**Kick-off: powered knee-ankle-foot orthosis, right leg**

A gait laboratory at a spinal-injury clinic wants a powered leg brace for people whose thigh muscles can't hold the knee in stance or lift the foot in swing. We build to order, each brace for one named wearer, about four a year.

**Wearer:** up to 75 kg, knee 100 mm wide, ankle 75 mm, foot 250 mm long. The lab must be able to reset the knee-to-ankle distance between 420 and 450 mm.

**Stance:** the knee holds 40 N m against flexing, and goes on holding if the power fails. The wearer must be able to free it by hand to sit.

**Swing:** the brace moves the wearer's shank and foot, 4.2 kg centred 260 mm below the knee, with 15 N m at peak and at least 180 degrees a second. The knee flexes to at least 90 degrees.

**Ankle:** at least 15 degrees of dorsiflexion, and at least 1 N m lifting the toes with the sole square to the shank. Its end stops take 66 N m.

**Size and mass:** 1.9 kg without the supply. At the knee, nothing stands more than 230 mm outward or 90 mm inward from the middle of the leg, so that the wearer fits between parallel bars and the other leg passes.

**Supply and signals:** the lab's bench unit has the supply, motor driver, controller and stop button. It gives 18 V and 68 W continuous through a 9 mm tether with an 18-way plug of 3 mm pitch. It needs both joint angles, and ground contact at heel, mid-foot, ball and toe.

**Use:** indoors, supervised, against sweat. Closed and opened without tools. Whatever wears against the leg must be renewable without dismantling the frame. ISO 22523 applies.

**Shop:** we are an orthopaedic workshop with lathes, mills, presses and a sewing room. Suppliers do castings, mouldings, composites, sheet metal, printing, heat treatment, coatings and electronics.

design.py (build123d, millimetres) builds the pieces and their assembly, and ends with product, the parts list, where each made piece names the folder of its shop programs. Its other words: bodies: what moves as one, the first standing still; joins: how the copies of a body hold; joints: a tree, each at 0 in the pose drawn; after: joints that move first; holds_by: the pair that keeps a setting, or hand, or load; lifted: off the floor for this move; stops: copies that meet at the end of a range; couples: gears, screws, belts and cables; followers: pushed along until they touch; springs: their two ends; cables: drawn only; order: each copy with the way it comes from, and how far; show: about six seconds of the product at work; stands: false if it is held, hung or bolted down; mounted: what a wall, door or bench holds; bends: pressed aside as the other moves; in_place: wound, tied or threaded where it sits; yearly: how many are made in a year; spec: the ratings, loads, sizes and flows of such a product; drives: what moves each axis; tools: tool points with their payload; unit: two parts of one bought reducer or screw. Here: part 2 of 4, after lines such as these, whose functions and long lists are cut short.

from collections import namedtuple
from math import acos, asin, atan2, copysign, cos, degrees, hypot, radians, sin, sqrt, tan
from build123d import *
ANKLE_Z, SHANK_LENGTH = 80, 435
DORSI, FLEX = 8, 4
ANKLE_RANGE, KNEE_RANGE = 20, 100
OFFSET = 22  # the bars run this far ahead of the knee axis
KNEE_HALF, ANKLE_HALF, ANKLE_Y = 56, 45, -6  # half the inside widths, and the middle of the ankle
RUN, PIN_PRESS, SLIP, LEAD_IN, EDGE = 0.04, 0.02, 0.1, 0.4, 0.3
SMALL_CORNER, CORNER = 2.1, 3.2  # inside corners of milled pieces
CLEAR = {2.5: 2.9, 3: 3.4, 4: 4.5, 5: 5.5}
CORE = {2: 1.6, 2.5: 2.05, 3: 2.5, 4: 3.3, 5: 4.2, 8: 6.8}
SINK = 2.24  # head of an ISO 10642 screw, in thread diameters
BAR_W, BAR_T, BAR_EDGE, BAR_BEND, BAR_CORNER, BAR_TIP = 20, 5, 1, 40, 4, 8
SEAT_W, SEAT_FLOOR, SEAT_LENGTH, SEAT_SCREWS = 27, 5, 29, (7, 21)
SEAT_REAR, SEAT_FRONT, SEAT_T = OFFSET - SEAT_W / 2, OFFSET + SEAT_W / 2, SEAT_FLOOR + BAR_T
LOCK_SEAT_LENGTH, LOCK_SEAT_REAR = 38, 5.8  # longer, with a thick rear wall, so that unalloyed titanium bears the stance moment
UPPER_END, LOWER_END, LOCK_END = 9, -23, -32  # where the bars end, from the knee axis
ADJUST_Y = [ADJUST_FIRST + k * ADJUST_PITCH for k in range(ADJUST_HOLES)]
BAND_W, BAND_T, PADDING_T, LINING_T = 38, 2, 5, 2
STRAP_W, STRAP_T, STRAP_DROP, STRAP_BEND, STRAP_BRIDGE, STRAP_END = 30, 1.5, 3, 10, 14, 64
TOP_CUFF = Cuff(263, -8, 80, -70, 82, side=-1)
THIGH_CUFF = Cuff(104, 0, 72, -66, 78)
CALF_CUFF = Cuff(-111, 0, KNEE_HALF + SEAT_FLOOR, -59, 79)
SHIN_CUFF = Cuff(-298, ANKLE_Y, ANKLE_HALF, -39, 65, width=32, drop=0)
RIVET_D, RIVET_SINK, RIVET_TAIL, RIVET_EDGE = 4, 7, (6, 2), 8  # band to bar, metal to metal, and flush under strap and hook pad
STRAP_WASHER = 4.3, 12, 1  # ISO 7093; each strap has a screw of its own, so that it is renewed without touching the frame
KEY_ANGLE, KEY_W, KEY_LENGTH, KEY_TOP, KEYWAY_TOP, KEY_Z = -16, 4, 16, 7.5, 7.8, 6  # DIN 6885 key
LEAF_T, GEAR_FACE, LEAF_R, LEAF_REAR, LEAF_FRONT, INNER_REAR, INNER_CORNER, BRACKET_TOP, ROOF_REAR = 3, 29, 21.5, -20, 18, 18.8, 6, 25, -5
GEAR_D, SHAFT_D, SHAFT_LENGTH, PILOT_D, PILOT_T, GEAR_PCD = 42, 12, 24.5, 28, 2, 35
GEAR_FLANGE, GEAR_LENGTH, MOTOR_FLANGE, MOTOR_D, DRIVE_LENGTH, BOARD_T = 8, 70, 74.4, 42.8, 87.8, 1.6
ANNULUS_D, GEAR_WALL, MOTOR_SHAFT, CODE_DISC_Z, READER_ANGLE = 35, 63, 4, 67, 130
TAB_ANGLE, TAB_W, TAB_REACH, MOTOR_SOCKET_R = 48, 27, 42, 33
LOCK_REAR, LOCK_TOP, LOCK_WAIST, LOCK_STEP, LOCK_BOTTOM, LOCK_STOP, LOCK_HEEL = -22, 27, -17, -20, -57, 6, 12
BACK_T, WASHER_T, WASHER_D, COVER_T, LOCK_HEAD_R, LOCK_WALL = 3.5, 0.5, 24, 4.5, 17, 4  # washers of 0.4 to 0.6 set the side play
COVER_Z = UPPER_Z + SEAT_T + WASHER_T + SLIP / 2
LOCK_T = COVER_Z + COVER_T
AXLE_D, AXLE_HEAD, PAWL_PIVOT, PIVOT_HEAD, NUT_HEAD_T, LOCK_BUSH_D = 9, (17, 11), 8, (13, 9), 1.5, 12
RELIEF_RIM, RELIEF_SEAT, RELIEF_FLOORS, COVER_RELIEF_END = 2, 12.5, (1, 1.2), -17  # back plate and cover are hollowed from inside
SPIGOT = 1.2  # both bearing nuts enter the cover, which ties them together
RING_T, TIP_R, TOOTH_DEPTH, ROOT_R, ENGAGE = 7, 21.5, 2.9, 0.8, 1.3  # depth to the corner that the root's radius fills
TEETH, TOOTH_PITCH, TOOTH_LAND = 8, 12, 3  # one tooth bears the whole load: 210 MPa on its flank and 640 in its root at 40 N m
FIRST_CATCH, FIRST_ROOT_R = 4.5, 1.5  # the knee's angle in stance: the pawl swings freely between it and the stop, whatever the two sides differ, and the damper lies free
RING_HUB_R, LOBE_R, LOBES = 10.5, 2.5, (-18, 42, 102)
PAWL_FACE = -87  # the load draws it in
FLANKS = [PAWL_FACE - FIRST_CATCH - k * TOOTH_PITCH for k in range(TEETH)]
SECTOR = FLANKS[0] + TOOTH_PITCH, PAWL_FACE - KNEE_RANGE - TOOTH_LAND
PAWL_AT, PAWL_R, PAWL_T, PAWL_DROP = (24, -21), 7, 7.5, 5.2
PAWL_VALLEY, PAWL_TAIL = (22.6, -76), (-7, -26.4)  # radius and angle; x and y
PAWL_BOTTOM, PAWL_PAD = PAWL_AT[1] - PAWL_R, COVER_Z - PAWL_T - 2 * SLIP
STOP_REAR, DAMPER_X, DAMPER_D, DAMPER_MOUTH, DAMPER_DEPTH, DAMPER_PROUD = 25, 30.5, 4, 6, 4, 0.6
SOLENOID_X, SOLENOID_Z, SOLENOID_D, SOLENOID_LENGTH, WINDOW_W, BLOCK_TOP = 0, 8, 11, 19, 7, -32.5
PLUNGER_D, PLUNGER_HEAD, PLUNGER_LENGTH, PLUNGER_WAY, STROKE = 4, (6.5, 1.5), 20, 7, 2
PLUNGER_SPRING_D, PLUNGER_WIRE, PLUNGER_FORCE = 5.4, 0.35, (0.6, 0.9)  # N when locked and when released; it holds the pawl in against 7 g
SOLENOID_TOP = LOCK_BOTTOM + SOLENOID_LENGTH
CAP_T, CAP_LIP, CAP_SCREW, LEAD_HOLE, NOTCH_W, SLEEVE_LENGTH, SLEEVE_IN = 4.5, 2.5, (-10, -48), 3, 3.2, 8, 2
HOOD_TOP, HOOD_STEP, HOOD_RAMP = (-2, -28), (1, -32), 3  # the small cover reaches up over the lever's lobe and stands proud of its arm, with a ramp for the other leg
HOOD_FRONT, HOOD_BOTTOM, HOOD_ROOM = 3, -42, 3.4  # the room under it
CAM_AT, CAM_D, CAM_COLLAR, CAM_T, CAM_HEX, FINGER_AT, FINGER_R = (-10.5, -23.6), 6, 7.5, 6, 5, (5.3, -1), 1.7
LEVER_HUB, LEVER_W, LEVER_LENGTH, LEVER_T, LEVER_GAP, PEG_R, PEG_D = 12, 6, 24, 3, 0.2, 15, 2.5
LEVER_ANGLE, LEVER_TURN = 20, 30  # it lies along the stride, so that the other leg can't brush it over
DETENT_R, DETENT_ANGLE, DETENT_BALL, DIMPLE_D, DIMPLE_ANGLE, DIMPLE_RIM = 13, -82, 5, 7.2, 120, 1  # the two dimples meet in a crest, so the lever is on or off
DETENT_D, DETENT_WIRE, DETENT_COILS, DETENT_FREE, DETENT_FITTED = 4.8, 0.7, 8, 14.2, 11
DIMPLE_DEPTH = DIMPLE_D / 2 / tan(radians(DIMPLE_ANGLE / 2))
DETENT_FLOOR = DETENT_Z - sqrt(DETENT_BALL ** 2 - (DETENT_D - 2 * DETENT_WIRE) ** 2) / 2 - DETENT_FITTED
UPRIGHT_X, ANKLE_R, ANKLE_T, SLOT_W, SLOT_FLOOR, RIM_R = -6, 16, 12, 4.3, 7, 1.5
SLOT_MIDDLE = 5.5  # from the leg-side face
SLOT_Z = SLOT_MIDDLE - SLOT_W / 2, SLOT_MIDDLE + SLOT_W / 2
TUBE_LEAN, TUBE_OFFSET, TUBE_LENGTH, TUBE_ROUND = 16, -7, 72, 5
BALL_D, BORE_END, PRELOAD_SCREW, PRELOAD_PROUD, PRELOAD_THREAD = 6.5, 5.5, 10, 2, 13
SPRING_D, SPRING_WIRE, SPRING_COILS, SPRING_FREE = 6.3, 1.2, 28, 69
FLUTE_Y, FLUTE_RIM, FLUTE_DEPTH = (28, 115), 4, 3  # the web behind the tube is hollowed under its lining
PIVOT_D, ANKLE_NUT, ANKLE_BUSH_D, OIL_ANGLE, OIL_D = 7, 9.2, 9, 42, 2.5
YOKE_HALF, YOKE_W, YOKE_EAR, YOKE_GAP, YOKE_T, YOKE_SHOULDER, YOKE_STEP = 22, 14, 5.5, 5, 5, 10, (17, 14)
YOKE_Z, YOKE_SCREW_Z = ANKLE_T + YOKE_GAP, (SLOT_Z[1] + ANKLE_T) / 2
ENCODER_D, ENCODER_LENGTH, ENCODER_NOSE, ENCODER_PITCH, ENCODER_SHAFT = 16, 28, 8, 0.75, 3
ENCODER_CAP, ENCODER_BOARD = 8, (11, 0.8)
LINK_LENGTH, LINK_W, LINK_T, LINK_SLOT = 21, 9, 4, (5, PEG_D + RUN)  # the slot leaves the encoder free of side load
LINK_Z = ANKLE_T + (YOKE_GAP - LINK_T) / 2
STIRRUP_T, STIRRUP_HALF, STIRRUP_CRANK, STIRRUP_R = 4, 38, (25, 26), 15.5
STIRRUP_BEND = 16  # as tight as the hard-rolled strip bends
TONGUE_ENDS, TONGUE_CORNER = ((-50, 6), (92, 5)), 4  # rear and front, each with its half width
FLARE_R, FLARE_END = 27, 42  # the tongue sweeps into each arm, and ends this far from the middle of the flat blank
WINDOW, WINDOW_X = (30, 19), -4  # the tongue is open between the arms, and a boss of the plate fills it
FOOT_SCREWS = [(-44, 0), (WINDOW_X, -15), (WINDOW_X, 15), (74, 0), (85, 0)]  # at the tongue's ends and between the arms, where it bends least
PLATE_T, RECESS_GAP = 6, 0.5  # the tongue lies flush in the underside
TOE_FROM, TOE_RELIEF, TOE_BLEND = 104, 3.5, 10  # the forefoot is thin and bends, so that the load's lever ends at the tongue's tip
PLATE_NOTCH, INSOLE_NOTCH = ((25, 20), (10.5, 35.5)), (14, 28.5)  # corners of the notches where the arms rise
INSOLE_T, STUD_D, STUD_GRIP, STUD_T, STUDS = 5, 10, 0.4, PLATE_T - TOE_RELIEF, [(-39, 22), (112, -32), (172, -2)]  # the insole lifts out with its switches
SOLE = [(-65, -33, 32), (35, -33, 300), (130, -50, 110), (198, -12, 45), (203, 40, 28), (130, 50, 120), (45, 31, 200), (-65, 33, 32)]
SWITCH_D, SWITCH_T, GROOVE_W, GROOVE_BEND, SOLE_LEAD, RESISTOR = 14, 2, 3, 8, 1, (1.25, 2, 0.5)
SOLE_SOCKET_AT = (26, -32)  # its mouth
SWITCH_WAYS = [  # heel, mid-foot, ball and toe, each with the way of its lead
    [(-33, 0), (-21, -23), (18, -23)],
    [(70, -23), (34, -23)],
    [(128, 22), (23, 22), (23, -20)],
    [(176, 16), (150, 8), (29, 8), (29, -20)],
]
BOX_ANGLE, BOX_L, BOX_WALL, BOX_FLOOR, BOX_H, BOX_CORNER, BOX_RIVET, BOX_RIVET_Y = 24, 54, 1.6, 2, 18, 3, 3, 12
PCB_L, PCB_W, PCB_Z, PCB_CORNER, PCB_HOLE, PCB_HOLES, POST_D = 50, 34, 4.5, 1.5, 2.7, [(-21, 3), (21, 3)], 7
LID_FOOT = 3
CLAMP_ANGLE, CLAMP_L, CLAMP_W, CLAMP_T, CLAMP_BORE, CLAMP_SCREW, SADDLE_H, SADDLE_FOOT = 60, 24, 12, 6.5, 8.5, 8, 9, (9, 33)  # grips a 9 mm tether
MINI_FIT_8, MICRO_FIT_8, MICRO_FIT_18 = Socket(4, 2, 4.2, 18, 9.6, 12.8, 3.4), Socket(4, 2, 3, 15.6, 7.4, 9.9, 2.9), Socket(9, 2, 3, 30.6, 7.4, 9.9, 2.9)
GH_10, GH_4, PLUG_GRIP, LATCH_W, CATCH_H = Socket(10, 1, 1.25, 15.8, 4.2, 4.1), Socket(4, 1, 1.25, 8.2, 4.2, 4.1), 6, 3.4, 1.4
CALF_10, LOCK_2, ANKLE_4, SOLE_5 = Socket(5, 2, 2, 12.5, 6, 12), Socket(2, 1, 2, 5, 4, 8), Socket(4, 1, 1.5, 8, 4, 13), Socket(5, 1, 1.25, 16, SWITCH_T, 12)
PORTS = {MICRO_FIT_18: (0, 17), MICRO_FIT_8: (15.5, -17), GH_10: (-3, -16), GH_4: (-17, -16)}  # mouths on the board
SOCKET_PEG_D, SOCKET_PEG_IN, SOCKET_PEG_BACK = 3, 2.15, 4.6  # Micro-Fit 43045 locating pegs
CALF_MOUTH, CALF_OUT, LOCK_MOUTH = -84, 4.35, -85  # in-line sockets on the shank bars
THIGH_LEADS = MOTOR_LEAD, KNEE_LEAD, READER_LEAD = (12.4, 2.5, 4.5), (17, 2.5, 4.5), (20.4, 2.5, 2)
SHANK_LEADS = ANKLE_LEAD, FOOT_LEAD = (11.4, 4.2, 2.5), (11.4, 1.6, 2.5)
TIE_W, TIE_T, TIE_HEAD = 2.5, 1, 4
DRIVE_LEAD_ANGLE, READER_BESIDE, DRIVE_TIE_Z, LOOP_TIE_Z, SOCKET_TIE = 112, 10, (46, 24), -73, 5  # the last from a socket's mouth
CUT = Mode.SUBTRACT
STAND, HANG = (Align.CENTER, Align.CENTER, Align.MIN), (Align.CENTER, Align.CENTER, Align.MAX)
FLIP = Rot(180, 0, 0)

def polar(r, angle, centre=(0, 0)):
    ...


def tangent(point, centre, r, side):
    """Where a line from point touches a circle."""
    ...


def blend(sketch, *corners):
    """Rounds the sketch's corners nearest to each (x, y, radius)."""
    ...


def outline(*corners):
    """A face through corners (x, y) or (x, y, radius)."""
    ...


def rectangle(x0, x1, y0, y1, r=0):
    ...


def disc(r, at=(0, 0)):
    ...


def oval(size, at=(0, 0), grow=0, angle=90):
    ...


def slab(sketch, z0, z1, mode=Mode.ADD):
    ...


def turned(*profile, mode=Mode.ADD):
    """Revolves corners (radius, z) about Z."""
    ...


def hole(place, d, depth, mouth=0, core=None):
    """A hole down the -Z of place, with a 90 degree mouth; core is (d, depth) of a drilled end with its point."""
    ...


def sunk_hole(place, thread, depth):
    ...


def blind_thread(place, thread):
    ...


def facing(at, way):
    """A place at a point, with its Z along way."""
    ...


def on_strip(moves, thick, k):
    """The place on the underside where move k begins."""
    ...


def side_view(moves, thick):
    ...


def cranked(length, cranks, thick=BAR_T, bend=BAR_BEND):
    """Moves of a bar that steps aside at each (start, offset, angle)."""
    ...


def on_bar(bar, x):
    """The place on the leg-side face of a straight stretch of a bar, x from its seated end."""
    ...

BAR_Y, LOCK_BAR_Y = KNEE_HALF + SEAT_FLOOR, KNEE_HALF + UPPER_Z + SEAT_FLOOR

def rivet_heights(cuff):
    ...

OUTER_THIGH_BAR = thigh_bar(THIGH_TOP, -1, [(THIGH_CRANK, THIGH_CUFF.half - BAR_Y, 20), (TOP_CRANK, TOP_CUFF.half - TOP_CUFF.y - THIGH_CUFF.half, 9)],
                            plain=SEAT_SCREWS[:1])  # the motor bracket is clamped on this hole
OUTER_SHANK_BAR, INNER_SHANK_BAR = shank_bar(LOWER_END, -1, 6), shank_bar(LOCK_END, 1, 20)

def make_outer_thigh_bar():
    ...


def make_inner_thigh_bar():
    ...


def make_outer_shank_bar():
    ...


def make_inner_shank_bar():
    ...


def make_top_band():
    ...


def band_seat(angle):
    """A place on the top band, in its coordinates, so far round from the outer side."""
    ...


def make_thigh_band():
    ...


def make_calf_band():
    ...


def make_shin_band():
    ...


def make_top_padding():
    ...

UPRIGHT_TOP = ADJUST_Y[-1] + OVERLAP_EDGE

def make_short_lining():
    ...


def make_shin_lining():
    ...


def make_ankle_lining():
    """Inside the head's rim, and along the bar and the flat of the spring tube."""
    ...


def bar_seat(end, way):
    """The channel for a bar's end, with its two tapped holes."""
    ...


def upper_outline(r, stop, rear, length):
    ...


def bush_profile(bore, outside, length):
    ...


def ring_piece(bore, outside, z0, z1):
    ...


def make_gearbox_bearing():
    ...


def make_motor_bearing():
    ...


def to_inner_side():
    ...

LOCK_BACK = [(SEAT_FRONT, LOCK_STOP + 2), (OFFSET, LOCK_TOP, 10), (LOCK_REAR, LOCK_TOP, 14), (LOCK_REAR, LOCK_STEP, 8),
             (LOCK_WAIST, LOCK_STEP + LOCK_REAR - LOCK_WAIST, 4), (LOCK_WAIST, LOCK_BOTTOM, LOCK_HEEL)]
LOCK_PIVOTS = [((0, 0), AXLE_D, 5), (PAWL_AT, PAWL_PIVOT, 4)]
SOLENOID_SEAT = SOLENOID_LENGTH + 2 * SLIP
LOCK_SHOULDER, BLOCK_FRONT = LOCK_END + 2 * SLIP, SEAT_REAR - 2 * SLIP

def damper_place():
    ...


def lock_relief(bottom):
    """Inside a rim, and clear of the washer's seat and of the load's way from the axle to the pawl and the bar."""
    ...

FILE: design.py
def make_lock_lower_part():
    bottom, inside, (x, y) = LOCK_END - LOCK_SEAT_LENGTH, SEAT_FRONT - LOCK_WALL, PAWL_AT
    left, right = SOLENOID_X - WINDOW_W / 2, SOLENOID_X + WINDOW_W / 2
    mouth = [(LOCK_SEAT_REAR, bottom, 1), (SEAT_FRONT, bottom, 1)]
    with BuildPart() as piece:
        slab(outline(*LOCK_BACK, (left, LOCK_BOTTOM, 0.5), (left, SOLENOID_TOP + 2, SMALL_CORNER), (right, SOLENOID_TOP + 2, SMALL_CORNER),
                     (right, LOCK_BOTTOM, 1), (LOCK_SEAT_REAR, LOCK_BOTTOM - 3, CORNER), *mouth), 0, BACK_T)
        slab(outline((SEAT_REAR, LOCK_SHOULDER), (SEAT_REAR, LOCK_BOTTOM - 1.5, CORNER), (LOCK_SEAT_REAR, LOCK_BOTTOM - 4, 1), *mouth, (SEAT_FRONT, LOCK_SHOULDER)), BACK_T, SEAT_T)
        slab(outline((SEAT_FRONT, LOCK_STOP), (STOP_REAR, LOCK_STOP, 1), (STOP_REAR, -3, 1), (inside, -9, CORNER), (inside, PAWL_BOTTOM - 2, CORNER),
                     (SEAT_REAR, PAWL_BOTTOM - 2), (SEAT_REAR, LOCK_SHOULDER), (SEAT_FRONT, LOCK_SHOULDER)), BACK_T, COVER_Z)
        slab(outline((SEAT_REAR, PAWL_BOTTOM - 2), (x - PAWL_R, PAWL_BOTTOM - 2, CORNER), (x - PAWL_R, y + PAWL_R - 1, PAWL_R - 1), (inside, y + PAWL_R - 1, CORNER),
                     (inside, -9), (SEAT_FRONT, -9), (SEAT_FRONT, LOCK_SHOULDER), (SEAT_REAR, LOCK_SHOULDER)), BACK_T, PAWL_PAD)
        slab(lock_relief(LOCK_BOTTOM), RELIEF_FLOORS[0], BACK_T, CUT)
        bar_seat(LOCK_END, -1)
        for at, d, head in (((0, 0), AXLE_D, AXLE_HEAD), (PAWL_AT, PAWL_PIVOT, PIVOT_HEAD)):
            hole(Pos(*at, PAWL_PAD), d, PAWL_PAD)
            slab(oval(head, at, SLIP), 0, NUT_HEAD_T, CUT)
        hole(damper_place(), DAMPER_D, DAMPER_DEPTH, DAMPER_MOUTH)
        to_inner_side()
    return piece.part


def ring_outline(rim, grow=0):
    """The ring's wavy hub with a sector whose edge runs through rim."""
    middle, half = sum(SECTOR) / 2, radians(SECTOR[0] - SECTOR[1]) / 2
    with BuildSketch() as sketch:
        Circle(RING_HUB_R + grow)
        add(Pos(*polar(-grow / sin(half), middle)) * outline((0, 0), *rim))
        with Locations([polar(RING_HUB_R, angle) for angle in LOBES]):
            Circle(LOBE_R + grow)
        spread = degrees(LOBE_R / RING_HUB_R)
        valleys = [*SECTOR, *(angle + side * spread for angle in LOBES for side in (-1, 1))]
        blend(sketch, *((*polar(RING_HUB_R, angle), SMALL_CORNER - grow) for angle in valleys))
    return sketch.sketch


def make_lock_upper_part():
    seat = ring_outline([polar(2 * TIP_R, angle) for angle in (SECTOR[0], sum(SECTOR) / 2, SECTOR[1])], RUN)
    with BuildPart() as piece:
        with BuildSketch() as shape:
            add(upper_outline(LOCK_HEAD_R, LOCK_STOP, LOCK_SEAT_REAR, LOCK_SEAT_LENGTH))
            blend(shape, (LOCK_SEAT_REAR, LOCK_HEAD_R, 8))
        extrude(amount=SEAT_T)
        slab(seat, SEAT_T - RING_T, SEAT_T, CUT)
        bar_seat(UPPER_END, 1)
        hole(Pos(0, 0, SEAT_T - RING_T), LOCK_BUSH_D, SEAT_T - RING_T, LOCK_BUSH_D + 2 * LEAD_IN)
        to_inner_side()
    return piece.part


def gullet(flank):
    return [polar(TIP_R, flank + TOOTH_PITCH - TOOTH_LAND), (*polar(TIP_R - TOOTH_DEPTH, flank), ROOT_R), polar(TIP_R, flank)]


def make_toothed_ring():
    floor = TIP_R - TOOTH_DEPTH
    first = [polar(floor, SECTOR[0]), (*polar(floor, FLANKS[0]), FIRST_ROOT_R), polar(TIP_R, FLANKS[0])]
    teeth = [corner for flank in FLANKS[1:] for corner in gullet(flank)]
    with BuildPart() as piece:
        slab(ring_outline([*first, *teeth, polar(TIP_R, FLANKS[-1] - TOOTH_LAND), polar(TIP_R, SECTOR[1])]), 0, RING_T)
        hole(Pos(0, 0, RING_T), LOCK_BUSH_D, RING_T, LOCK_BUSH_D + 2 * LEAD_IN)
        to_inner_side()
    return piece.part


def make_pawl():
    tip, valley = TIP_R - ENGAGE, polar(*PAWL_VALLEY)
    tooth = [(PAWL_TAIL[1] / tan(radians(PAWL_FACE)), PAWL_TAIL[1], SMALL_CORNER), polar(tip, PAWL_FACE), polar(tip, PAWL_FACE + TOOTH_LAND)]
    with BuildPart() as piece:
        with BuildSketch():
            add(outline((PAWL_TAIL[0], PAWL_BOTTOM, 0.5), (*PAWL_TAIL, 0.5), *tooth, (*valley, SMALL_CORNER), tangent(valley, PAWL_AT, PAWL_R, -1), PAWL_AT, (PAWL_AT[0], PAWL_BOTTOM)))
            add(disc(PAWL_R, PAWL_AT))
        extrude(amount=PAWL_T)
        hole(Pos(*PAWL_AT, PAWL_T), PAWL_PIVOT, PAWL_T, PAWL_PIVOT + 2 * LEAD_IN)
        to_inner_side()
    return piece.part


def make_lock_bush():
    with BuildPart() as piece:
        turned(*bush_profile(AXLE_D, LOCK_BUSH_D, SEAT_T))
    return piece.part


def make_sliding_washer():
    return ring_piece(AXLE_D + 2 * SLIP, WASHER_D, 0, WASHER_T)


def bearing_nut(d, head, length, thread):
    """A tapped journal whose oval head lies flush in its pocket."""
    with BuildPart() as piece:
        slab(oval(head), 0, NUT_HEAD_T)
        r = (d - RUN) / 2
        turned((0, 0), (r, 0), (r, length - EDGE), (r - EDGE, length), (0, length))
        hole(Pos(0, 0, length), thread, length)
    return piece.part


def make_axle_nut():
    return bearing_nut(AXLE_D, AXLE_HEAD, COVER_Z + SPIGOT, 5)


def make_pawl_nut():
    return bearing_nut(PAWL_PIVOT, PIVOT_HEAD, COVER_Z + SPIGOT, 4)


def peg_places():
    beside = degrees(asin((LEVER_W + PEG_D) / 2 / PEG_R))
    return [polar(PEG_R, angle, CAM_AT) for angle in (LEVER_ANGLE + beside, LEVER_ANGLE - LEVER_TURN - beside)]


DETENT_AT = polar(DETENT_R, DETENT_ANGLE, CAM_AT)


def solenoid_place(y):
    return facing((SOLENOID_X, y, SOLENOID_Z), (0, -1, 0))


def make_large_cover():
    plate = outline(*LOCK_BACK, (BLOCK_FRONT, LOCK_BOTTOM, 0.5), (BLOCK_FRONT, LOCK_SHOULDER, CORNER), (SEAT_FRONT, LOCK_SHOULDER, 0.5))
    wall, top = 1.8, LOCK_STEP + 8
    with BuildPart() as piece:
        slab(plate, COVER_Z, LOCK_T)
        with BuildSketch(Plane.XY.offset(BACK_T)):
            add(plate)
            add(outline((BLOCK_FRONT, LOCK_BOTTOM), (BLOCK_FRONT, BLOCK_TOP), (LOCK_WAIST + wall, BLOCK_TOP, SMALL_CORNER), (LOCK_WAIST + wall, LOCK_STEP - 4, 4),
                        (LOCK_REAR + wall, LOCK_STEP + 1, 6), (LOCK_REAR + wall, top), (LOCK_REAR, top), (LOCK_REAR, LOCK_BOTTOM)), mode=Mode.INTERSECT)
        extrude(amount=COVER_Z - BACK_T)
        slab(lock_relief(COVER_RELIEF_END), COVER_Z, LOCK_T - RELIEF_FLOORS[1], CUT)
        for at, d, thread in LOCK_PIVOTS:
            sunk_hole(Pos(*at, LOCK_T), thread, COVER_T)
            hole(Pos(*at, COVER_Z) * FLIP, d, SPIGOT)
        hole(Pos(*CAM_AT, LOCK_T), CAM_D, COVER_T)
        for at in peg_places():
            hole(Pos(*at, LOCK_T), PEG_D - PIN_PRESS, COVER_T)
        hole(Pos(*DETENT_AT, LOCK_T), DETENT_BALL + SLIP, LOCK_T - DETENT_FLOOR)
        blind_thread(Pos(*CAP_SCREW, LOCK_T), 3)
        hole(solenoid_place(LOCK_BOTTOM), SOLENOID_D + SLIP, SOLENOID_SEAT)
        hole(solenoid_place(LOCK_BOTTOM), PLUNGER_WAY, BLOCK_TOP - LOCK_BOTTOM)
        to_inner_side()
    return piece.part


def small_cover_outline():
    low = LOCK_BOTTOM - CAP_LIP
    return outline((LOCK_WAIST, HOOD_TOP[1], 3), (LOCK_WAIST, low, LOCK_HEEL), (BLOCK_FRONT, low), (BLOCK_FRONT, HOOD_STEP[1], 1), (*HOOD_STEP, CORNER), (*HOOD_TOP, 3))


def hood_room():
    return rectangle(LOCK_REAR - CORNER, HOOD_FRONT, HOOD_BOTTOM, LOCK_STEP, CORNER)


def make_small_cover():
    low, left, top = LOCK_BOTTOM - CAP_LIP, LOCK_WAIST + LOCK_HEEL, LOCK_T + CAP_T
    ramp = outline((BLOCK_FRONT, top - HOOD_RAMP), (BLOCK_FRONT, top), (BLOCK_FRONT - HOOD_RAMP, top))
    with BuildPart() as piece:
        slab(small_cover_outline(), LOCK_T, top)
        slab(hood_room(), LOCK_T, LOCK_T + HOOD_ROOM, CUT)
        extrude(Plane.XZ * ramp, amount=-low, mode=CUT)
        slab(rectangle(left, LOCK_SEAT_REAR - 2 * SLIP, low, LOCK_BOTTOM), BACK_T, LOCK_T)
        sunk_hole(Pos(*CAP_SCREW, top), 3, CAP_T)
        slab(rectangle(SOLENOID_X - NOTCH_W / 2, SOLENOID_X + NOTCH_W / 2, low, LOCK_BOTTOM), BACK_T, SOLENOID_Z + NOTCH_W / 2, CUT)
        to_inner_side()
    return piece.part


def make_solenoid():
    with BuildPart() as piece:
        depth = PLUNGER_LENGTH + STROKE - (PAWL_BOTTOM - SOLENOID_TOP)
        slab(disc(SOLENOID_D / 2), -SOLENOID_LENGTH, 0)
        hole(Pos(), PLUNGER_D + SLIP, depth)
        hole(Pos(0, 0, -SOLENOID_LENGTH) * FLIP, LEAD_HOLE + RUN, SLEEVE_IN)
    return piece.part


def make_plunger():
    with BuildPart() as piece:
        r, (head, high) = PLUNGER_D / 2, PLUNGER_HEAD
        turned((0, 0), (1, 0), (head / 2, -0.5), (head / 2, -high), (r, -high), (r, -PLUNGER_LENGTH), (0, -PLUNGER_LENGTH))
    return piece.part


def make_plunger_spring():
    return ring_piece(PLUNGER_SPRING_D - 2 * PLUNGER_WIRE, PLUNGER_SPRING_D, 0, PAWL_BOTTOM - PLUNGER_HEAD[1] - SOLENOID_TOP)


def make_lead_sleeve():
    return ring_piece(2, LEAD_HOLE, -SLEEVE_LENGTH, SLEEVE_IN)


def make_stop_damper():
    with BuildPart() as piece:
        slab(disc((DAMPER_D + RUN) / 2), -DAMPER_DEPTH, DAMPER_PROUD)  # 4.3 across when free, drawn as it sits
    return piece.part


def hexagon(across, angle):
    with BuildSketch() as sketch:
        RegularPolygon(across / 2, 6, major_radius=False, rotation=angle)
    return sketch.sketch


CAM_SHOULDER = COVER_T + LEVER_GAP
CAM_TOP = CAM_SHOULDER + LEVER_T - SLIP


def make_release_cam():
    with BuildPart() as piece:
        with BuildSketch() as shape:
            Circle(CAM_COLLAR / 2)
            add(oval((FINGER_AT[0] + 2 * FINGER_R, 2 * FINGER_R), (FINGER_AT[0] / 2, FINGER_AT[1]), angle=0))
            blend(shape, *((CAM_COLLAR / 2 - 0.5, FINGER_AT[1] + side * FINGER_R, SMALL_CORNER) for side in (-1, 1)))
        extrude(amount=-CAM_T)
        slab(disc((CAM_D - RUN) / 2), 0, CAM_SHOULDER)
        slab(hexagon(CAM_HEX - RUN, LEVER_ANGLE), CAM_SHOULDER, CAM_TOP)
        blind_thread(Pos(0, 0, CAM_TOP), 2.5)
        to_inner_side()
    return piece.part


def dimples():
    """Where the detent's ball lies under the lever, locked and released."""
    return [polar(DETENT_R, DETENT_ANGLE - LEVER_ANGLE + turn) for turn in (0, LEVER_TURN)]


def make_release_lever():
    lobe, (first, second) = DIMPLE_D / 2 + DIMPLE_RIM, dimples()
    with BuildPart() as piece:
        with BuildSketch() as shape:
            Circle(LEVER_HUB / 2)
            add(oval((LEVER_LENGTH, LEVER_W), (LEVER_LENGTH / 2, 0), angle=0))
            with BuildLine(mode=Mode.PRIVATE) as middle:
                Polyline((0, 0), first, second, close=True)
            add(offset(Face(middle.wire()), lobe, mode=Mode.PRIVATE))
            blend(shape, (LEVER_HUB / 2, LEVER_W / 2, SMALL_CORNER), (LEVER_HUB / 2, -LEVER_W / 2, SMALL_CORNER), (-lobe, -LEVER_W / 2, SMALL_CORNER))
            add(hexagon(CAM_HEX, 0), mode=CUT)
        extrude(amount=LEVER_T)
        with Locations(dimples()):
            Cone(DIMPLE_D / 2, 0, DIMPLE_DEPTH, align=STAND, mode=CUT)
        to_inner_side()
    return piece.part


def make_detent_spring():
    return ring_piece(DETENT_D - 2 * DETENT_WIRE, DETENT_D, 0, DETENT_FITTED)


# Ankle

TUBE = Rot(0, 0, -TUBE_LEAN) * Pos(TUBE_OFFSET, 0)  # Y runs up the spring tube
BALL_Y = (SLOT_FLOOR + BALL_D / 2 + TUBE_OFFSET * sin(radians(DORSI))) / cos(radians(DORSI))
SPRING_Y = BALL_Y + sqrt(BALL_D ** 2 - (SPRING_D - 2 * SPRING_WIRE) ** 2) / 2  # the ball nests in the end coil
SPRING_FITTED = TUBE_LENGTH + PRELOAD_PROUD - PRELOAD_SCREW - SPRING_Y
ROUND_FROM = {1: 24, -1: 22}  # where the rounding of the tube's front and rear edge runs out


def in_tube(x, y):
    return tuple((TUBE * Pos(x, y)).position)[:2]


def up_tube(y):
    return TUBE * Pos(0, y, ANKLE_T / 2) * Rot(-90, 0, 0)


def round_tube_edge(side, place):
    """What a corner-rounding cutter takes off one edge of the tube."""
    pilot = ANKLE_T / 2 - TUBE_ROUND
    with BuildSketch() as form:
        add(rectangle(0, pilot + TUBE_ROUND, -TUBE_ROUND, 0))
        add(disc(TUBE_ROUND, (pilot + TUBE_ROUND, -TUBE_ROUND)), mode=CUT)
    start = place * Pos(side * (ANKLE_T / 2 + pilot), ROUND_FROM[side])
    section = start * Rot(0, 0, 90 + 90 * side) * (Plane.XZ * form.sketch)
    way = (start * Pos(0, 1, 0)).position - start.position
    with BuildPart() as cutter:
        extrude(section, amount=TUBE_LENGTH, dir=way)
        revolve(section, Axis(start.position, (start * Pos(0, 0, 1)).position - start.position), 90 * side)
    return cutter.part


def upright_head():
    half = ANKLE_T / 2
    with BuildSketch() as sketch:
        Circle(ANKLE_R)
        add(TUBE * outline((-half, 0), (half, 0), (half, TUBE_LENGTH, 2), (-half, TUBE_LENGTH, 2)))
        blend(sketch, *((*in_tube(x, sqrt(ANKLE_R ** 2 - (TUBE_OFFSET + x) ** 2)), CORNER) for x in (-half, half)))
    return sketch.sketch


def upright_bar():
    rear, front, (x, y) = UPRIGHT_X - BAR_W / 2, UPRIGHT_X + BAR_W / 2, in_tube(0, TUBE_LENGTH)
    notch = y + (x - front) * tan(radians(TUBE_LEAN))
    return outline((rear, 0), (0, 0), in_tube(0, ANKLE_R), (x, y), (front, notch, CORNER), (front, UPRIGHT_TOP, BAR_CORNER), (rear, UPRIGHT_TOP, BAR_CORNER))


def upright_flute():
    rear, front, side = UPRIGHT_X - BAR_W / 2 + FLUTE_RIM, UPRIGHT_X + BAR_W / 2 - FLUTE_RIM, -ANKLE_T / 2
    x, y = in_tube(side, TUBE_LENGTH - FLUTE_RIM)
    foot = x - (y - FLUTE_Y[0]) * tan(radians(TUBE_LEAN)), FLUTE_Y[0]
    corners = [(rear, FLUTE_Y[0]), foot, (x, y), (front, y + (x - front) * tan(radians(TUBE_LEAN))), (front, FLUTE_Y[1]), (rear, FLUTE_Y[1])]
    return outline(*((*corner, CORNER) for corner in corners))


def oil_hole_place():
    return facing((*polar(ANKLE_R, OIL_ANGLE), ANKLE_T / 2), (*polar(1, OIL_ANGLE), 0))


def yoke_screw_places(r):
    return [facing((side * r, 0, YOKE_SCREW_Z), (side, 0, 0)) for side in (-1, 1)]


ADJUST_SCREWS = [(UPRIGHT_X, y) for y in ADJUST_Y]
SHIN_RIVETS = [(UPRIGHT_X, SHANK_LENGTH + SHIN_CUFF.z + z) for z in rivet_heights(SHIN_CUFF)]
SHIN_STRAP_SCREW = UPRIGHT_X, SHANK_LENGTH + SHIN_CUFF.z - SHIN_CUFF.drop


def upright(encoder):
    with BuildPart() as piece:
        slab(upright_head(), 0, ANKLE_T)
        fillet(piece.faces().sort_by(Axis.Z)[-1].edges(), RIM_R)
        slab(upright_bar(), 0, BAR_T)
        slab(upright_flute(), 0, FLUTE_DEPTH, CUT)
        for side in (1, -1):
            add(round_tube_edge(side, TUBE * Pos(0, 0, ANKLE_T)), mode=CUT)
        add(mirror(round_tube_edge(1, TUBE), Plane.XY, mode=Mode.PRIVATE), mode=CUT)
        slab(Rot(0, 0, -TUBE_LEAN) * rectangle(-2 * ANKLE_R, 2 * ANKLE_R, -2 * ANKLE_R, SLOT_FLOOR), *SLOT_Z, CUT)
        hole(up_tube(TUBE_LENGTH), 8, PRELOAD_THREAD, core=(CORE[8], TUBE_LENGTH - BORE_END))
        hole(FLIP, PIVOT_D, ANKLE_NUT)
        slab(oval(PIVOT_HEAD, grow=SLIP), 0, NUT_HEAD_T, CUT)
        sunk_hole(Pos(0, 0, ANKLE_T), 4, ANKLE_T)
        hole(oil_hole_place(), OIL_D, ANKLE_R - SLOT_FLOOR)
        for at in ADJUST_SCREWS:
            hole(Pos(*at, BAR_T), 4, BAR_T)
        for at in SHIN_RIVETS:
            hole(Pos(*at, BAR_T), RIVET_D + SLIP, BAR_T, RIVET_SINK)
        if encoder:
            for place in yoke_screw_places(ANKLE_R):
                blind_thread(place, 2.5)
        else:
            hole(Pos(*SHIN_STRAP_SCREW, BAR_T), 4, BAR_T)
            to_inner_side()
    return piece.part


def make_outer_upright():
    return upright(encoder=True)


def make_inner_upright():
    return upright(encoder=False)


def make_ankle_nut():
    return bearing_nut(PIVOT_D, PIVOT_HEAD, ANKLE_NUT, 4)


def make_ankle_bush():
    with BuildPart() as piece:
        turned(*bush_profile(PIVOT_D, ANKLE_BUSH_D, STIRRUP_T))
    return piece.part


def make_ankle_spring():
    return ring_piece(SPRING_D - 2 * SPRING_WIRE, SPRING_D, 0, SPRING_FITTED)


def make_ball(d):
    with BuildPart() as piece:
        Sphere(d / 2)
    return piece.part


def yoke_outline():
    return rectangle(-YOKE_HALF, YOKE_HALF, -YOKE_W / 2, YOKE_W / 2, 1)


def make_encoder_yoke():
    with BuildPart() as piece:
        slab(yoke_outline(), YOKE_EAR, YOKE_Z + YOKE_T)
        slab(disc(ANKLE_R + SLIP / 2), YOKE_EAR, ANKLE_T, CUT)
        slab(rectangle(-YOKE_SHOULDER, YOKE_SHOULDER, -YOKE_W, YOKE_W), ANKLE_T, YOKE_Z, CUT)
        for side in (-1, 1):
            slab(rectangle(side * YOKE_STEP[0], side * 2 * YOKE_HALF, -YOKE_W, YOKE_W), YOKE_STEP[1], YOKE_Z + YOKE_T, CUT)
        hole(Pos(0, 0, YOKE_Z + YOKE_T), ENCODER_NOSE, YOKE_T)
        for place in yoke_screw_places(YOKE_HALF):
            hole(place, CLEAR[2.5], YOKE_HALF - YOKE_SHOULDER)
    return piece.part


def link_screw_place(r):
    return facing((0, r, LINK_T / 2), (0, 1, 0))


def make_encoder_link():
    with BuildPart() as piece:
        slab(oval((LINK_LENGTH + LINK_W, LINK_W), (0, -LINK_LENGTH / 2)), 0, LINK_T)
        hole(Pos(0, 0, LINK_T), ENCODER_SHAFT, LINK_T)
        slab(oval(LINK_SLOT, (0, -LINK_LENGTH)), 0, LINK_T, CUT)
        hole(link_screw_place(LINK_W / 2), 2, LINK_W / 2)
    return piece.part


def make_ankle_encoder():
    with BuildPart() as piece:
        r, bore, cap = ENCODER_D / 2, ENCODER_SHAFT / 2 + RUN, ENCODER_LENGTH - ENCODER_CAP
        turned((bore, -YOKE_T), (ENCODER_NOSE / 2, -YOKE_T), (ENCODER_NOSE / 2, 0), (r - 1, 0), (r - 1, 3), (r, 3), (r, cap), (r + 0.5, cap),
               (r + 0.5, ENCODER_LENGTH, 0.8), (0, ENCODER_LENGTH), (0, 12), (bore, 12))
        slab(rectangle(-ANKLE_4.w / 2, ANKLE_4.w / 2, r - ANKLE_4.h / 2, ENCODER_D), cap, ENCODER_LENGTH, CUT)
        hole(Pos(0, 0, ENCODER_LENGTH), *ENCODER_BOARD)
    return piece.part


def make_encoder_board():
    with BuildPart() as piece:
        slab(disc(ENCODER_BOARD[0] / 2), ENCODER_LENGTH - ENCODER_BOARD[1], ENCODER_LENGTH)
    return piece.part


def make_encoder_shaft():
    with BuildPart() as piece:
        slab(disc(ENCODER_SHAFT / 2), LINK_Z - YOKE_Z - YOKE_T, 12)
    return piece.part


# Foot

STIRRUP_HEAD_Y = ANKLE_HALF + SLOT_MIDDLE - STIRRUP_T / 2
STIRRUP_FOOT = STIRRUP_BEND + STIRRUP_T
STIRRUP_ARM = [STIRRUP_HALF - STIRRUP_BEND, (90, STIRRUP_BEND),
               *cranked(ANKLE_Z - STIRRUP_FOOT, [(STIRRUP_CRANK[0] - STIRRUP_FOOT, STIRRUP_HALF - STIRRUP_HEAD_Y, STIRRUP_CRANK[1])], STIRRUP_T, STIRRUP_BEND)]


def stirrup_head():
    """The rear shoulder carries the ball and stops the toes dropping; the front one ends dorsiflexion."""
    shoulder = lambda lean, along: polar(along, -lean, polar(SLOT_FLOOR, 90 - lean))
    rear, front, far = TUBE_LEAN, TUBE_LEAN + ANKLE_RANGE, 2 * STIRRUP_R
    with BuildSketch() as sketch:
        Circle(STIRRUP_R)
        add(outline(shoulder(rear, -far), shoulder(rear, -2.5), polar(SLOT_FLOOR - 0.3, 90 - (rear + front) / 2), shoulder(front, 4), shoulder(front, far), (far, far), (-far, far)), mode=CUT)
        add(rectangle(-BAR_W / 2, BAR_W / 2, -STIRRUP_ARM[-1], 0))
        blend(sketch, *((side * BAR_W / 2, -sqrt(STIRRUP_R ** 2 - BAR_W ** 2 / 4), 4) for side in (-1, 1)))
    return sketch.sketch


def flare_half(y):
    """Half the arm's width, so far from the middle of the flat blank."""
    return BAR_W / 2 + FLARE_R - sqrt(FLARE_R ** 2 - max(FLARE_END - y, 0) ** 2)


def stirrup_tongue(reach=STIRRUP_ARM[0]):
    """The tongue with its four flares, in the flat and out to reach on both sides."""
    with BuildSketch() as sketch:
        for x, half in TONGUE_ENDS:
            way = copysign(1, x)
            centre = way * (BAR_W / 2 + FLARE_R), FLARE_END
            add(outline((0, 0), (x, 0), (x, half, TONGUE_CORNER), tangent((x, half), centre, FLARE_R, -way), centre, (0, FLARE_END)))
            add(disc(FLARE_R, centre), mode=CUT)
        mirror(about=Plane.XZ)
        add(oval(WINDOW, (WINDOW_X, 0), angle=0), mode=CUT)
        Rectangle(4 * TONGUE_ENDS[1][0], 2 * reach, mode=Mode.INTERSECT)
    return sketch.sketch


def stirrup_bend():
    """Sections of the arm through its bend, in which the flare runs out."""
    start, middle = STIRRUP_ARM[0], STIRRUP_BEND + STIRRUP_T / 2
    halves = {angle: flare_half(start + radians(angle) * middle) for angle in range(0, 91, 10)}
    return [Pos(0, start, STIRRUP_FOOT) * Rot(angle, 0, 0) * (Plane.XZ * rectangle(-half, half, -STIRRUP_FOOT, -STIRRUP_BEND)) for angle, half in halves.items()]


def make_stirrup():
    with BuildPart() as piece:
        loft(stirrup_bend())
        rising = Pos(0, STIRRUP_HALF + STIRRUP_T, STIRRUP_FOOT) * Rot(90, 0, 0) * Plane.YZ.location
        extrude(rising * side_view([*STIRRUP_ARM[2:-1], 1], STIRRUP_T), amount=BAR_W / 2, both=True)
        head = Pos(0, STIRRUP_HEAD_Y, ANKLE_Z) * Plane.XZ.location
        extrude(head * stirrup_head(), amount=STIRRUP_T, dir=(0, 1, 0))
        hole(head, ANKLE_BUSH_D, STIRRUP_T)
        mirror(about=Plane.XZ)
        slab(stirrup_tongue(), 0, STIRRUP_T)
        hole(facing((0, -STIRRUP_HEAD_Y, ANKLE_Z - LINK_LENGTH), (0, 1, 0)), PEG_D + SLIP, STIRRUP_T)
        for at in FOOT_SCREWS:
            hole(Pos(*at, STIRRUP_T), 3, STIRRUP_T)
    return piece.part


def groove_line(way):
    with BuildLine() as line:
        FilletPolyline(*way, radius=GROOVE_BEND) if len(way) > 2 else Line(*way)
    return line.wire()


def tongue_recess():
    with BuildSketch() as sketch:
        add(stirrup_tongue(FLARE_END))
        blend(sketch, *((end * BAR_W / 2, side * FLARE_END, CORNER) for end in (-1, 1) for side in (-1, 1)))
        offset(amount=RECESS_GAP)
    return sketch.sketch


def plate_outline():
    """The sole, notched where the stirrup's arms rise."""
    (wide, inside), (narrow, outside) = PLATE_NOTCH
    with BuildSketch() as sketch:
        add(outline(*SOLE))
        for side in (-1, 1):
            add(outline((-wide, side * inside, CORNER), (wide, side * inside, CORNER), (narrow, side * outside), (-narrow, side * outside)), mode=CUT)
        blend(sketch, *((end * BAR_W / 2, side * outside, 1) for end in (-1, 1) for side in (-1, 1)))
    return sketch.sketch


def insole_outline():
    half, inside = INSOLE_NOTCH
    with BuildSketch() as sketch:
        add(outline(*SOLE))
        for side in (-1, 1):
            add(rectangle(-half, half, side * inside, side * 2 * STIRRUP_HALF, CORNER), mode=CUT)
    return sketch.sketch


def make_foot_plate():
    toe = max(x for x, _, _ in SOLE)
    with BuildSketch() as relief:
        add(rectangle(TOE_FROM, toe, -TOE_BLEND, TOE_RELIEF))
        add(disc(TOE_BLEND, (TOE_FROM, TOE_RELIEF - TOE_BLEND)))
    with BuildPart() as piece:
        slab(plate_outline(), 0, PLATE_T)
        slab(tongue_recess(), 0, STIRRUP_T, CUT)
        extrude(Plane.XZ * relief.sketch, amount=toe, both=True, mode=CUT)
        for at in FOOT_SCREWS:
            sunk_hole(Pos(*at, PLATE_T), 3, PLATE_T)
        for at in STUDS:
            hole(Pos(*at, PLATE_T), STUD_D, PLATE_T)
    return piece.part


def sole_socket_pocket():
    (x, y), half = SOLE_SOCKET_AT, SOLE_5.w / 2 + SLIP
    return rectangle(x - half, x + half, y - SOLE_5.depth, y + SOLE_5.depth + SMALL_CORNER, SMALL_CORNER)


def make_insole():
    with BuildPart() as piece:
        slab(insole_outline(), 0, INSOLE_T)
        for way in SWITCH_WAYS:
            with BuildSketch():
                trace(groove_line(way), GROOVE_W)
                add(disc(SWITCH_D / 2 + SLIP, way[0]))
            extrude(amount=SWITCH_T, dir=(0, 0, 1), mode=CUT)
        slab(sole_socket_pocket(), 0, SWITCH_T, CUT)
        for at in STUDS:
            slab(disc((STUD_D + STUD_GRIP) / 2, at), -STUD_T, 0)
    return piece.part


def make_sole_switch():
    with BuildPart() as piece:
        turned((0, 0), (SWITCH_D / 2, 0), (SWITCH_D / 2, SWITCH_T - 0.6), (3, SWITCH_T - 0.6), (2, SWITCH_T), (0, SWITCH_T))
    return piece.part


def make_end_resistor():
    with BuildPart() as piece:
        Box(*RESISTOR, align=(Align.MIN, Align.CENTER, Align.MIN))
    return piece.part


# Tether box and connectors

def box_outline(inset=0):
    return rectangle(inset - BOX_L / 2, BOX_L / 2 - inset, inset - BAND_W / 2, BAND_W / 2 - inset, BOX_CORNER - inset)


def fit_to_band():
    with Locations((0, 0, -TOP_CUFF.half)):
        Cylinder(TOP_CUFF.half, BAND_W, rotation=(90, 0, 0), mode=CUT)

def make_tether_box():
    with BuildPart() as piece:
        slab(box_outline(), -BOX_H, BOX_H)
        fit_to_band()
        slab(box_outline(BOX_WALL), BOX_FLOOR, BOX_H, CUT)
        for x, y in PCB_HOLES:
            slab(disc(POST_D / 2, (x, y)), BOX_FLOOR, PCB_Z)
            hole(Pos(x, y, PCB_Z), 1.7, 6)
            for end in (-1, 1):
                slab(disc(1.8, (x * 1.12, end * (PCB_W / 2 - 1))), BOX_FLOOR, PCB_Z)
        for y in (-BOX_RIVET_Y, BOX_RIVET_Y):
            hole(Pos(0, y, BOX_FLOOR), BOX_RIVET + 2 * SLIP, 2 * BOX_FLOOR)
        for size, (x, y) in PORTS.items():  # open to the lid, for the plugs' latches and a fingertip
            slab(rectangle(x - size.w / 2 - 1, x + size.w / 2 + 1, y, 2 * y), PCB_Z + BOARD_T - 0.5, BOX_H, CUT)
    return piece.part


def make_tether_lid():
    with BuildPart() as piece:
        slab(box_outline(), BOX_H, BOX_H + BOX_WALL)
        fillet(piece.faces().sort_by(Axis.Z)[-1].edges(), 1)
        for at in PCB_HOLES:
            slab(disc(POST_D / 2, at), PCB_Z + BOARD_T, BOX_H)
            hole(Pos(*at, BOX_H + BOX_WALL), PCB_HOLE, BOX_H)
            hole(Pos(*at, BOX_H + BOX_WALL), 4.8, BOX_H + BOX_WALL - PCB_Z - BOARD_T - LID_FOOT)
    return piece.part


def clamp_half(z0, z1):
    """A block that takes half of the tether, whose middle lies at SADDLE_H."""
    slab(rectangle(-CLAMP_L / 2, CLAMP_L / 2, -CLAMP_W / 2, CLAMP_W / 2, BOX_CORNER), z0, z1)
    for side in (-1, 1):
        hole(facing((0, side * CLAMP_W / 2, SADDLE_H), (0, side, 0)), CLAMP_BORE, CLAMP_W / 2, CLAMP_BORE + 1.6)


def make_tether_saddle():
    with BuildPart() as piece:
        clamp_half(-SADDLE_H, SADDLE_H)
        slab(oval(SADDLE_FOOT[::-1]), -SADDLE_H, BOX_FLOOR)
        fit_to_band()
        for side in (-1, 1):
            hole(Pos(0, side * BOX_RIVET_Y, BOX_FLOOR), BOX_RIVET + 2 * SLIP, 2 * BOX_FLOOR)
            hole(Pos(side * CLAMP_SCREW, 0, SADDLE_H), 2.3, 2 * SADDLE_H)
    return piece.part


def make_tether_clamp():
    with BuildPart() as piece:
        clamp_half(SADDLE_H, SADDLE_H + CLAMP_T)
        fillet(piece.faces().sort_by(Axis.Z)[-1].edges(), 0.6)
        for side in (-1, 1):
            hole(Pos(side * CLAMP_SCREW, 0, SADDLE_H + CLAMP_T), CLEAR[3], CLAMP_T)
    return piece.part


def make_tether_board():
    with BuildPart() as piece:
        slab(rectangle(-PCB_L / 2, PCB_L / 2, -PCB_W / 2, PCB_W / 2, PCB_CORNER), 0, BOARD_T)
        for at in PCB_HOLES:
            hole(Pos(*at, BOARD_T), PCB_HOLE, BOARD_T)
        for size in (MICRO_FIT_18, MICRO_FIT_8):
            (x, y), half = PORTS[size], (size.columns - 1) * size.pitch / 2 - SOCKET_PEG_IN
            with Locations((x, y - copysign(SOCKET_PEG_BACK, y))), GridLocations(2 * half, 0, 2, 1):
                Hole(SOCKET_PEG_D / 2)
    return piece.part


def contacts(size, tight=0):
    with BuildSketch() as sketch, GridLocations(size.pitch, size.pitch, size.columns, size.rows):
        Rectangle(0.8 * size.pitch, 0.8 * size.pitch + tight)
    return sketch.sketch


def make_socket(size):
    with BuildPart() as piece:
        Box(size.w, size.h, size.depth, align=HANG)
        slab(contacts(size), -0.7 * size.depth, 0, CUT)
        if size.latch:
            top = size.h / 2
            extrude(Plane.YZ * outline((top, -1), (top + CATCH_H, -3), (top + CATCH_H, -4), (top, -4)), amount=LATCH_W / 2, both=True)
    return piece.part


def make_plug(size):
    with BuildPart() as piece:
        Box(min(size.w, size.columns * size.pitch + 3), size.h, PLUG_GRIP, align=STAND)
        slab(contacts(size, PIN_PRESS), -0.7 * size.depth, 0)
        if size.latch:
            top = size.h / 2
            slab(rectangle(-LATCH_W / 2, LATCH_W / 2, top + CATCH_H + SLIP, top + size.latch), -PLUG_GRIP, PLUG_GRIP + 1)
            slab(rectangle(-LATCH_W / 2, LATCH_W / 2, top, top + size.latch), 1, 2)
    return piece.part


def bundle(*leads):
    """How far cables reach from a bar's middle, and how low and high they lie."""
    return max(y + d / 2 for y, _, d in leads) + SLIP, min(z - d / 2 for _, z, d in leads) - SLIP, max(z + d / 2 for _, z, d in leads) + SLIP


def tie_band(inside, head):
    with BuildPart() as piece:
        with BuildSketch(Plane.YZ):
            add(inside)
            offset(amount=TIE_T)
            add(inside, mode=CUT)
        extrude(amount=TIE_W / 2, both=True)
        with Locations((0, head[0] + TIE_HEAD / 2, head[1])):
            Box(TIE_HEAD, TIE_HEAD, TIE_HEAD)
    return piece.part


def make_cable_tie(far, low, high, thick=BAR_T, lined=LINING_T):
    """Round a bar and what lies beside it."""
    half = BAR_W / 2
    return tie_band(outline((-half, -lined), (half, -lined), (far, low), (far, high), (half, max(high, thick)), (-half, thick)), (far, (low + high) / 2))


def make_socket_tie(size, out):
    return make_cable_tie(BAR_W / 2 + size.h, out - size.w / 2, out + size.w / 2)


def make_drive_tie():
    """Round the gearbox and the motor's two cables."""
    r, far, half = GEAR_D / 2, GEAR_D / 2 + MOTOR_LEAD[2] + 2 * SLIP, MOTOR_LEAD[2] / 2
    sides = [[(far, side * half), tangent((far, side * half), (0, 0), r, side)] for side in (-1, 1)]
    return tie_band(disc(r) + outline((0, 0), *sides[0][::-1], *sides[1]), (far, 0))


# Standard parts

def shank_of(d, length, top=0):
    return [(d / 2, top), (d / 2, 0.1 * d - length), (0.4 * d, -length), (0, -length)]


def make_sunk_screw(d, length):
    with BuildPart() as piece:
        turned((0, 0), (SINK * d / 2, 0), *shank_of(d, length, (1 - SINK) * d / 2))
        slab(hexagon(0.62 * d, 0), -0.44 * d, 0, CUT)
    return piece.part


def make_cap_screw(d, length, head):
    with BuildPart() as piece:
        turned((0, d), (head / 2, d, 0.1 * d), (head / 2, 0), *shank_of(d, length))
        slab(hexagon(0.78 * d, 0), 0.45 * d, d, CUT)
    return piece.part


def make_button_screw(d, length, high=0.55):
    with BuildPart() as piece:
        turned((0, high * d), (0.95 * d, high * d, 0.45 * d), (0.95 * d, 0), *shank_of(d, length))
        slab(hexagon(0.62 * d, 0), 0.15 * d, d, CUT)
    return piece.part


def make_set_screw(d, length):
    with BuildPart() as piece:
        turned((0, 0), *shank_of(d, length))
        slab(hexagon(d / 2, 0), -0.39 * length, 0, CUT)
    return piece.part


def make_dowel(d, length):
    with BuildPart() as piece:
        slab(disc(d / 2), 0, length)
        chamfer(piece.edges().filter_by(GeomType.CIRCLE), 0.1 * d)
    return piece.part


def make_rivet(d, grip):
    with BuildPart() as piece:
        head, high = 0.875 * d, 0.6 * d
        turned((0, high), (head, high, high - SLIP), (head, 0), (d / 2, 0), (d / 2, -grip), (head, -grip), (head, -grip - high, high - SLIP), (0, -grip - high))
    return piece.part


def make_sunk_rivet(grip):
    with BuildPart() as piece:
        r, head, (tail, high) = RIVET_D / 2, RIVET_SINK / 2, RIVET_TAIL
        turned((0, 0), (head, 0), (r, r - head), (r, -grip), (tail / 2, -grip), (tail / 2, -grip - high, high / 2), (0, -grip - high))
    return piece.part


# Places

SIDE = Plane.XZ.location  # a joint's X forward, Y up and Z toward the outer side
SOLE_AT = Pos(0, ANKLE_Y, 0)
ANKLE = Pos(0, 0, ANKLE_Z)
SHANK = ANKLE * Rot(0, DORSI, 0)
KNEE = SHANK * Pos(UPRIGHT_X - OFFSET, 0, SHANK_LENGTH)
THIGH = KNEE * Rot(0, -FLEX, 0)
OUTER_UP, OUTER_LOW, LOCK_UP, LOCK_LOW = (limb * Pos(0, side * KNEE_HALF, 0) * SIDE for side in (-1, 1) for limb in (THIGH, KNEE))
OUTER_ANKLE, INNER_ANKLE, OUTER_FOOT, INNER_FOOT = (limb * Pos(0, ANKLE_Y + side * ANKLE_HALF, 0) * SIDE for limb in (SHANK, ANKLE) for side in (-1, 1))
GEARBOX, OUTPUT = OUTER_UP * Pos(0, 0, GEAR_FACE), OUTER_LOW * Pos(0, 0, GEAR_FACE) * Rot(0, 0, KEY_ANGLE)
MOTOR_SOCKET = GEARBOX * Rot(0, 0, TAB_ANGLE) * Pos(MOTOR_SOCKET_R, 0, MOTOR_FLANGE + BOARD_T + MINI_FIT_8.depth) * Rot(0, 0, -90)
READER, DRIVE_LEAD, GUARD = (GEARBOX * Rot(0, 0, angle) for angle in (READER_ANGLE, DRIVE_LEAD_ANGLE, TAB_ANGLE + 180))
ANKLE_ENCODER = OUTER_ANKLE * Pos(0, 0, YOKE_Z + YOKE_T)
ANKLE_SOCKET = ANKLE_ENCODER * Pos(0, ENCODER_D / 2, ENCODER_LENGTH - ENCODER_CAP + ANKLE_4.depth)
TREAD = SOLE_AT * Pos(0, 0, PLATE_T)
SOLE_SOCKET = TREAD * Pos(*SOLE_SOCKET_AT, SOLE_5.h / 2) * Rot(90, 0, 0)


def inward(frame, at, z):
    """On the inner side of the leg, z out from a joint's leg-side face and pointing away from it."""
    return frame * Pos(*at, -z) * FLIP


def bar_place(limb, y, z, way):
    return limb * Plane((OFFSET, y, z), x_dir=(0, 0, way), z_dir=(0, y, 0)).location


def limb_of(cuff):
    return (THIGH if cuff.z > 0 else KNEE) * Pos(0, cuff.y, cuff.z)


def band_place(cuff, inset=0):
    return limb_of(cuff) * Plane((OFFSET + BAR_W / 2, inset - cuff.half, 0), x_dir=(-1, 0, 0), z_dir=(0, 1, 0)).location


def strap_place(cuff):
    return limb_of(cuff) * Plane((OFFSET - BAR_W / 2, cuff.side * (cuff.half + BAR_T), -cuff.drop), x_dir=(1, 0, 0), z_dir=(0, cuff.side, 0)).location


def strap_screw_place(cuff):
    return strap_place(cuff) * Pos(BAR_W / 2, 0, STRAP_T)


def hook_place(cuff):
    return limb_of(cuff) * Plane((OFFSET + BAR_W / 2, -cuff.side * (cuff.half + BAR_T), -cuff.drop), x_dir=(-1, 0, 0), z_dir=(0, -cuff.side, 0)).location


def rivet_places(cuff):
    """Two on the outer bar, then two on the inner."""
    return [limb_of(cuff) * facing((OFFSET, side * (cuff.half + BAR_T), z), (0, side, 0)) for side in (-1, 1) for z in rivet_heights(cuff)]


def lining_place(place, bar, x):
    return place * on_bar(bar, x) * Pos(0, 0, -LINING_T)


def port_place(size):
    x, y = PORTS[size]
    return BOX * Plane((x, y, PCB_Z + BOARD_T + size.h / 2), x_dir=(-y, 0, 0), z_dir=(0, y, 0)).location


def on_edge(bar, size, out):
    """An in-line socket on the edge of a shank bar, with its mouth upward."""
    return bar * Plane((0, (BAR_W + size.h) / 2, out), x_dir=(0, 0, 1), z_dir=(-1, 0, 0)).location


def switch_tail(line):
    """Where the leads leave a sole switch, with X along them."""
    (x, y), (to_x, to_y) = line[:2]
    return TREAD * Pos(x, y) * Rot(0, 0, degrees(atan2(to_y - y, to_x - x))) * Pos(SWITCH_D / 2, 0)


OUTER_THIGH, INNER_THIGH = bar_place(THIGH, -BAR_Y, UPPER_END, 1), bar_place(THIGH, LOCK_BAR_Y, UPPER_END, 1)
OUTER_SHANK, INNER_SHANK = bar_place(KNEE, -BAR_Y, LOWER_END, -1), bar_place(KNEE, BAR_Y, LOCK_END, -1)
BOX, CLAMP = (band_place(TOP_CUFF) * band_seat(angle) for angle in (BOX_ANGLE, CLAMP_ANGLE))
CUFFS = {"Top": TOP_CUFF, "Thigh": THIGH_CUFF, "Calf": CALF_CUFF, "Shin": SHIN_CUFF}
THIGH_TIES = [OUTER_THIGH * on_strip(OUTER_THIGH_BAR.moves, BAR_T, 6) * Pos(x, 0, 0) for x in (3, 48)]
SHANK_TIES = [OUTER_ANKLE * Pos(UPRIGHT_X, 112, 0) * Rot(0, 0, -90), OUTER_SHANK * on_strip(OUTER_SHANK_BAR.moves, BAR_T, 2) * Pos(8, 0, 0)]
ANKLE_TUBES = [OUTER_ANKLE, INNER_ANKLE * Pos(0, 0, -ANKLE_T)]
SOLENOID = LOCK_LOW * Pos(SOLENOID_X, 0, -SOLENOID_Z) * Rot(-90, 0, 0)
DRIVE_TIES = [DRIVE_LEAD * Plane((0, 0, z), x_dir=(0, 0, 1), z_dir=(0, 1, 0)).location for z in DRIVE_TIE_Z]
STIRRUP_TIE = SOLE_AT * Rot(0, 0, -90) * on_strip(STIRRUP_ARM, STIRRUP_T, 4) * Pos(STIRRUP_ARM[4] / 2, 0, 0)
LOOP_TIE, CALF_SEAT, LOCK_SEAT = OUTER_SHANK * Pos(LOWER_END - LOOP_TIE_Z, 0), OUTER_SHANK * Pos(LOWER_END - CALF_MOUTH, 0), INNER_SHANK * Pos(LOCK_END - LOCK_MOUTH, 0)
CALF_CONNECTOR, LOCK_SOCKET = on_edge(CALF_SEAT, CALF_10, CALF_OUT), on_edge(LOCK_SEAT, LOCK_2, BAR_T / 2)

if __name__ == "__main__":
    bar_screw, ankle_screw, strap_screw, rivet = make_sunk_screw(4, 10), make_sunk_screw(4, 12), make_button_screw(4, 8), make_sunk_rivet(BAR_T + BAND_T)
    strap_washer, thigh_tie, shank_tie = ring_piece(*STRAP_WASHER[:2], 0, STRAP_WASHER[2]), make_cable_tie(*bundle(*THIGH_LEADS)), make_cable_tie(*bundle(*SHANK_LEADS))
    gearbox_bearing, motor_bearing, washer, peg = make_gearbox_bearing(), make_motor_bearing(), make_sliding_washer(), make_dowel(PEG_D, 8)
    ankle_nut, ankle_bush, ankle_lining, shin_lining, short_lining = make_ankle_nut(), make_ankle_bush(), make_ankle_lining(), make_shin_lining(), make_short_lining()
    ball, spring, preload_screw, switch = make_ball(BALL_D), make_ankle_spring(), make_set_screw(8, PRELOAD_SCREW), make_sole_switch()
    gear_screw, retainer_screw, yoke_screw = make_cap_screw(4, 10, 7), make_sunk_screw(2.5, 8), make_cap_screw(2.5, 12, 4.5)
    foot_screw, box_rivet, lid_screw = make_sunk_screw(3, 6), make_rivet(BOX_RIVET, BOX_FLOOR + BAND_T), make_button_screw(2.2, 9.5, 0.8)
    saddle_screw, drive_tie, resistor = make_button_screw(2.9, 13, 0.8), make_drive_tie(), make_end_resistor()
    assembly = Compound(children=[
        OUTER_THIGH * make_outer_thigh_bar(),  # Outer thigh bar-1
        INNER_THIGH * make_inner_thigh_bar(),  # Inner thigh bar-1
        OUTER_SHANK * make_outer_shank_bar(),  # Outer shank bar-1
        INNER_SHANK * make_inner_shank_bar(),  # Inner shank bar-1
        OUTER_THIGH * Pos(SEAT_SCREWS[1], 0, BAR_T) * bar_screw,  # Bar screw-1
        *[INNER_THIGH * Pos(x, 0, BAR_T) * bar_screw for x in SEAT_SCREWS],  # Bar screw
        *[OUTER_SHANK * on_bar(OUTER_SHANK_BAR, x) * Pos(0, 0, BAR_T) * bar_screw for x in OUTER_SHANK_BAR.sunk],  # Bar screw
        *[INNER_SHANK * on_bar(INNER_SHANK_BAR, x) * Pos(0, 0, BAR_T) * bar_screw for x in INNER_SHANK_BAR.sunk],  # Bar screw

        band_place(TOP_CUFF) * make_top_band(),  # Top band-1
        band_place(THIGH_CUFF) * make_thigh_band(),  # Thigh band-1
        band_place(CALF_CUFF) * make_calf_band(),  # Calf band-1
        band_place(SHIN_CUFF) * make_shin_band(),  # Shin band-1
        band_place(TOP_CUFF, BAND_T) * make_top_padding(),  # Top padding-1
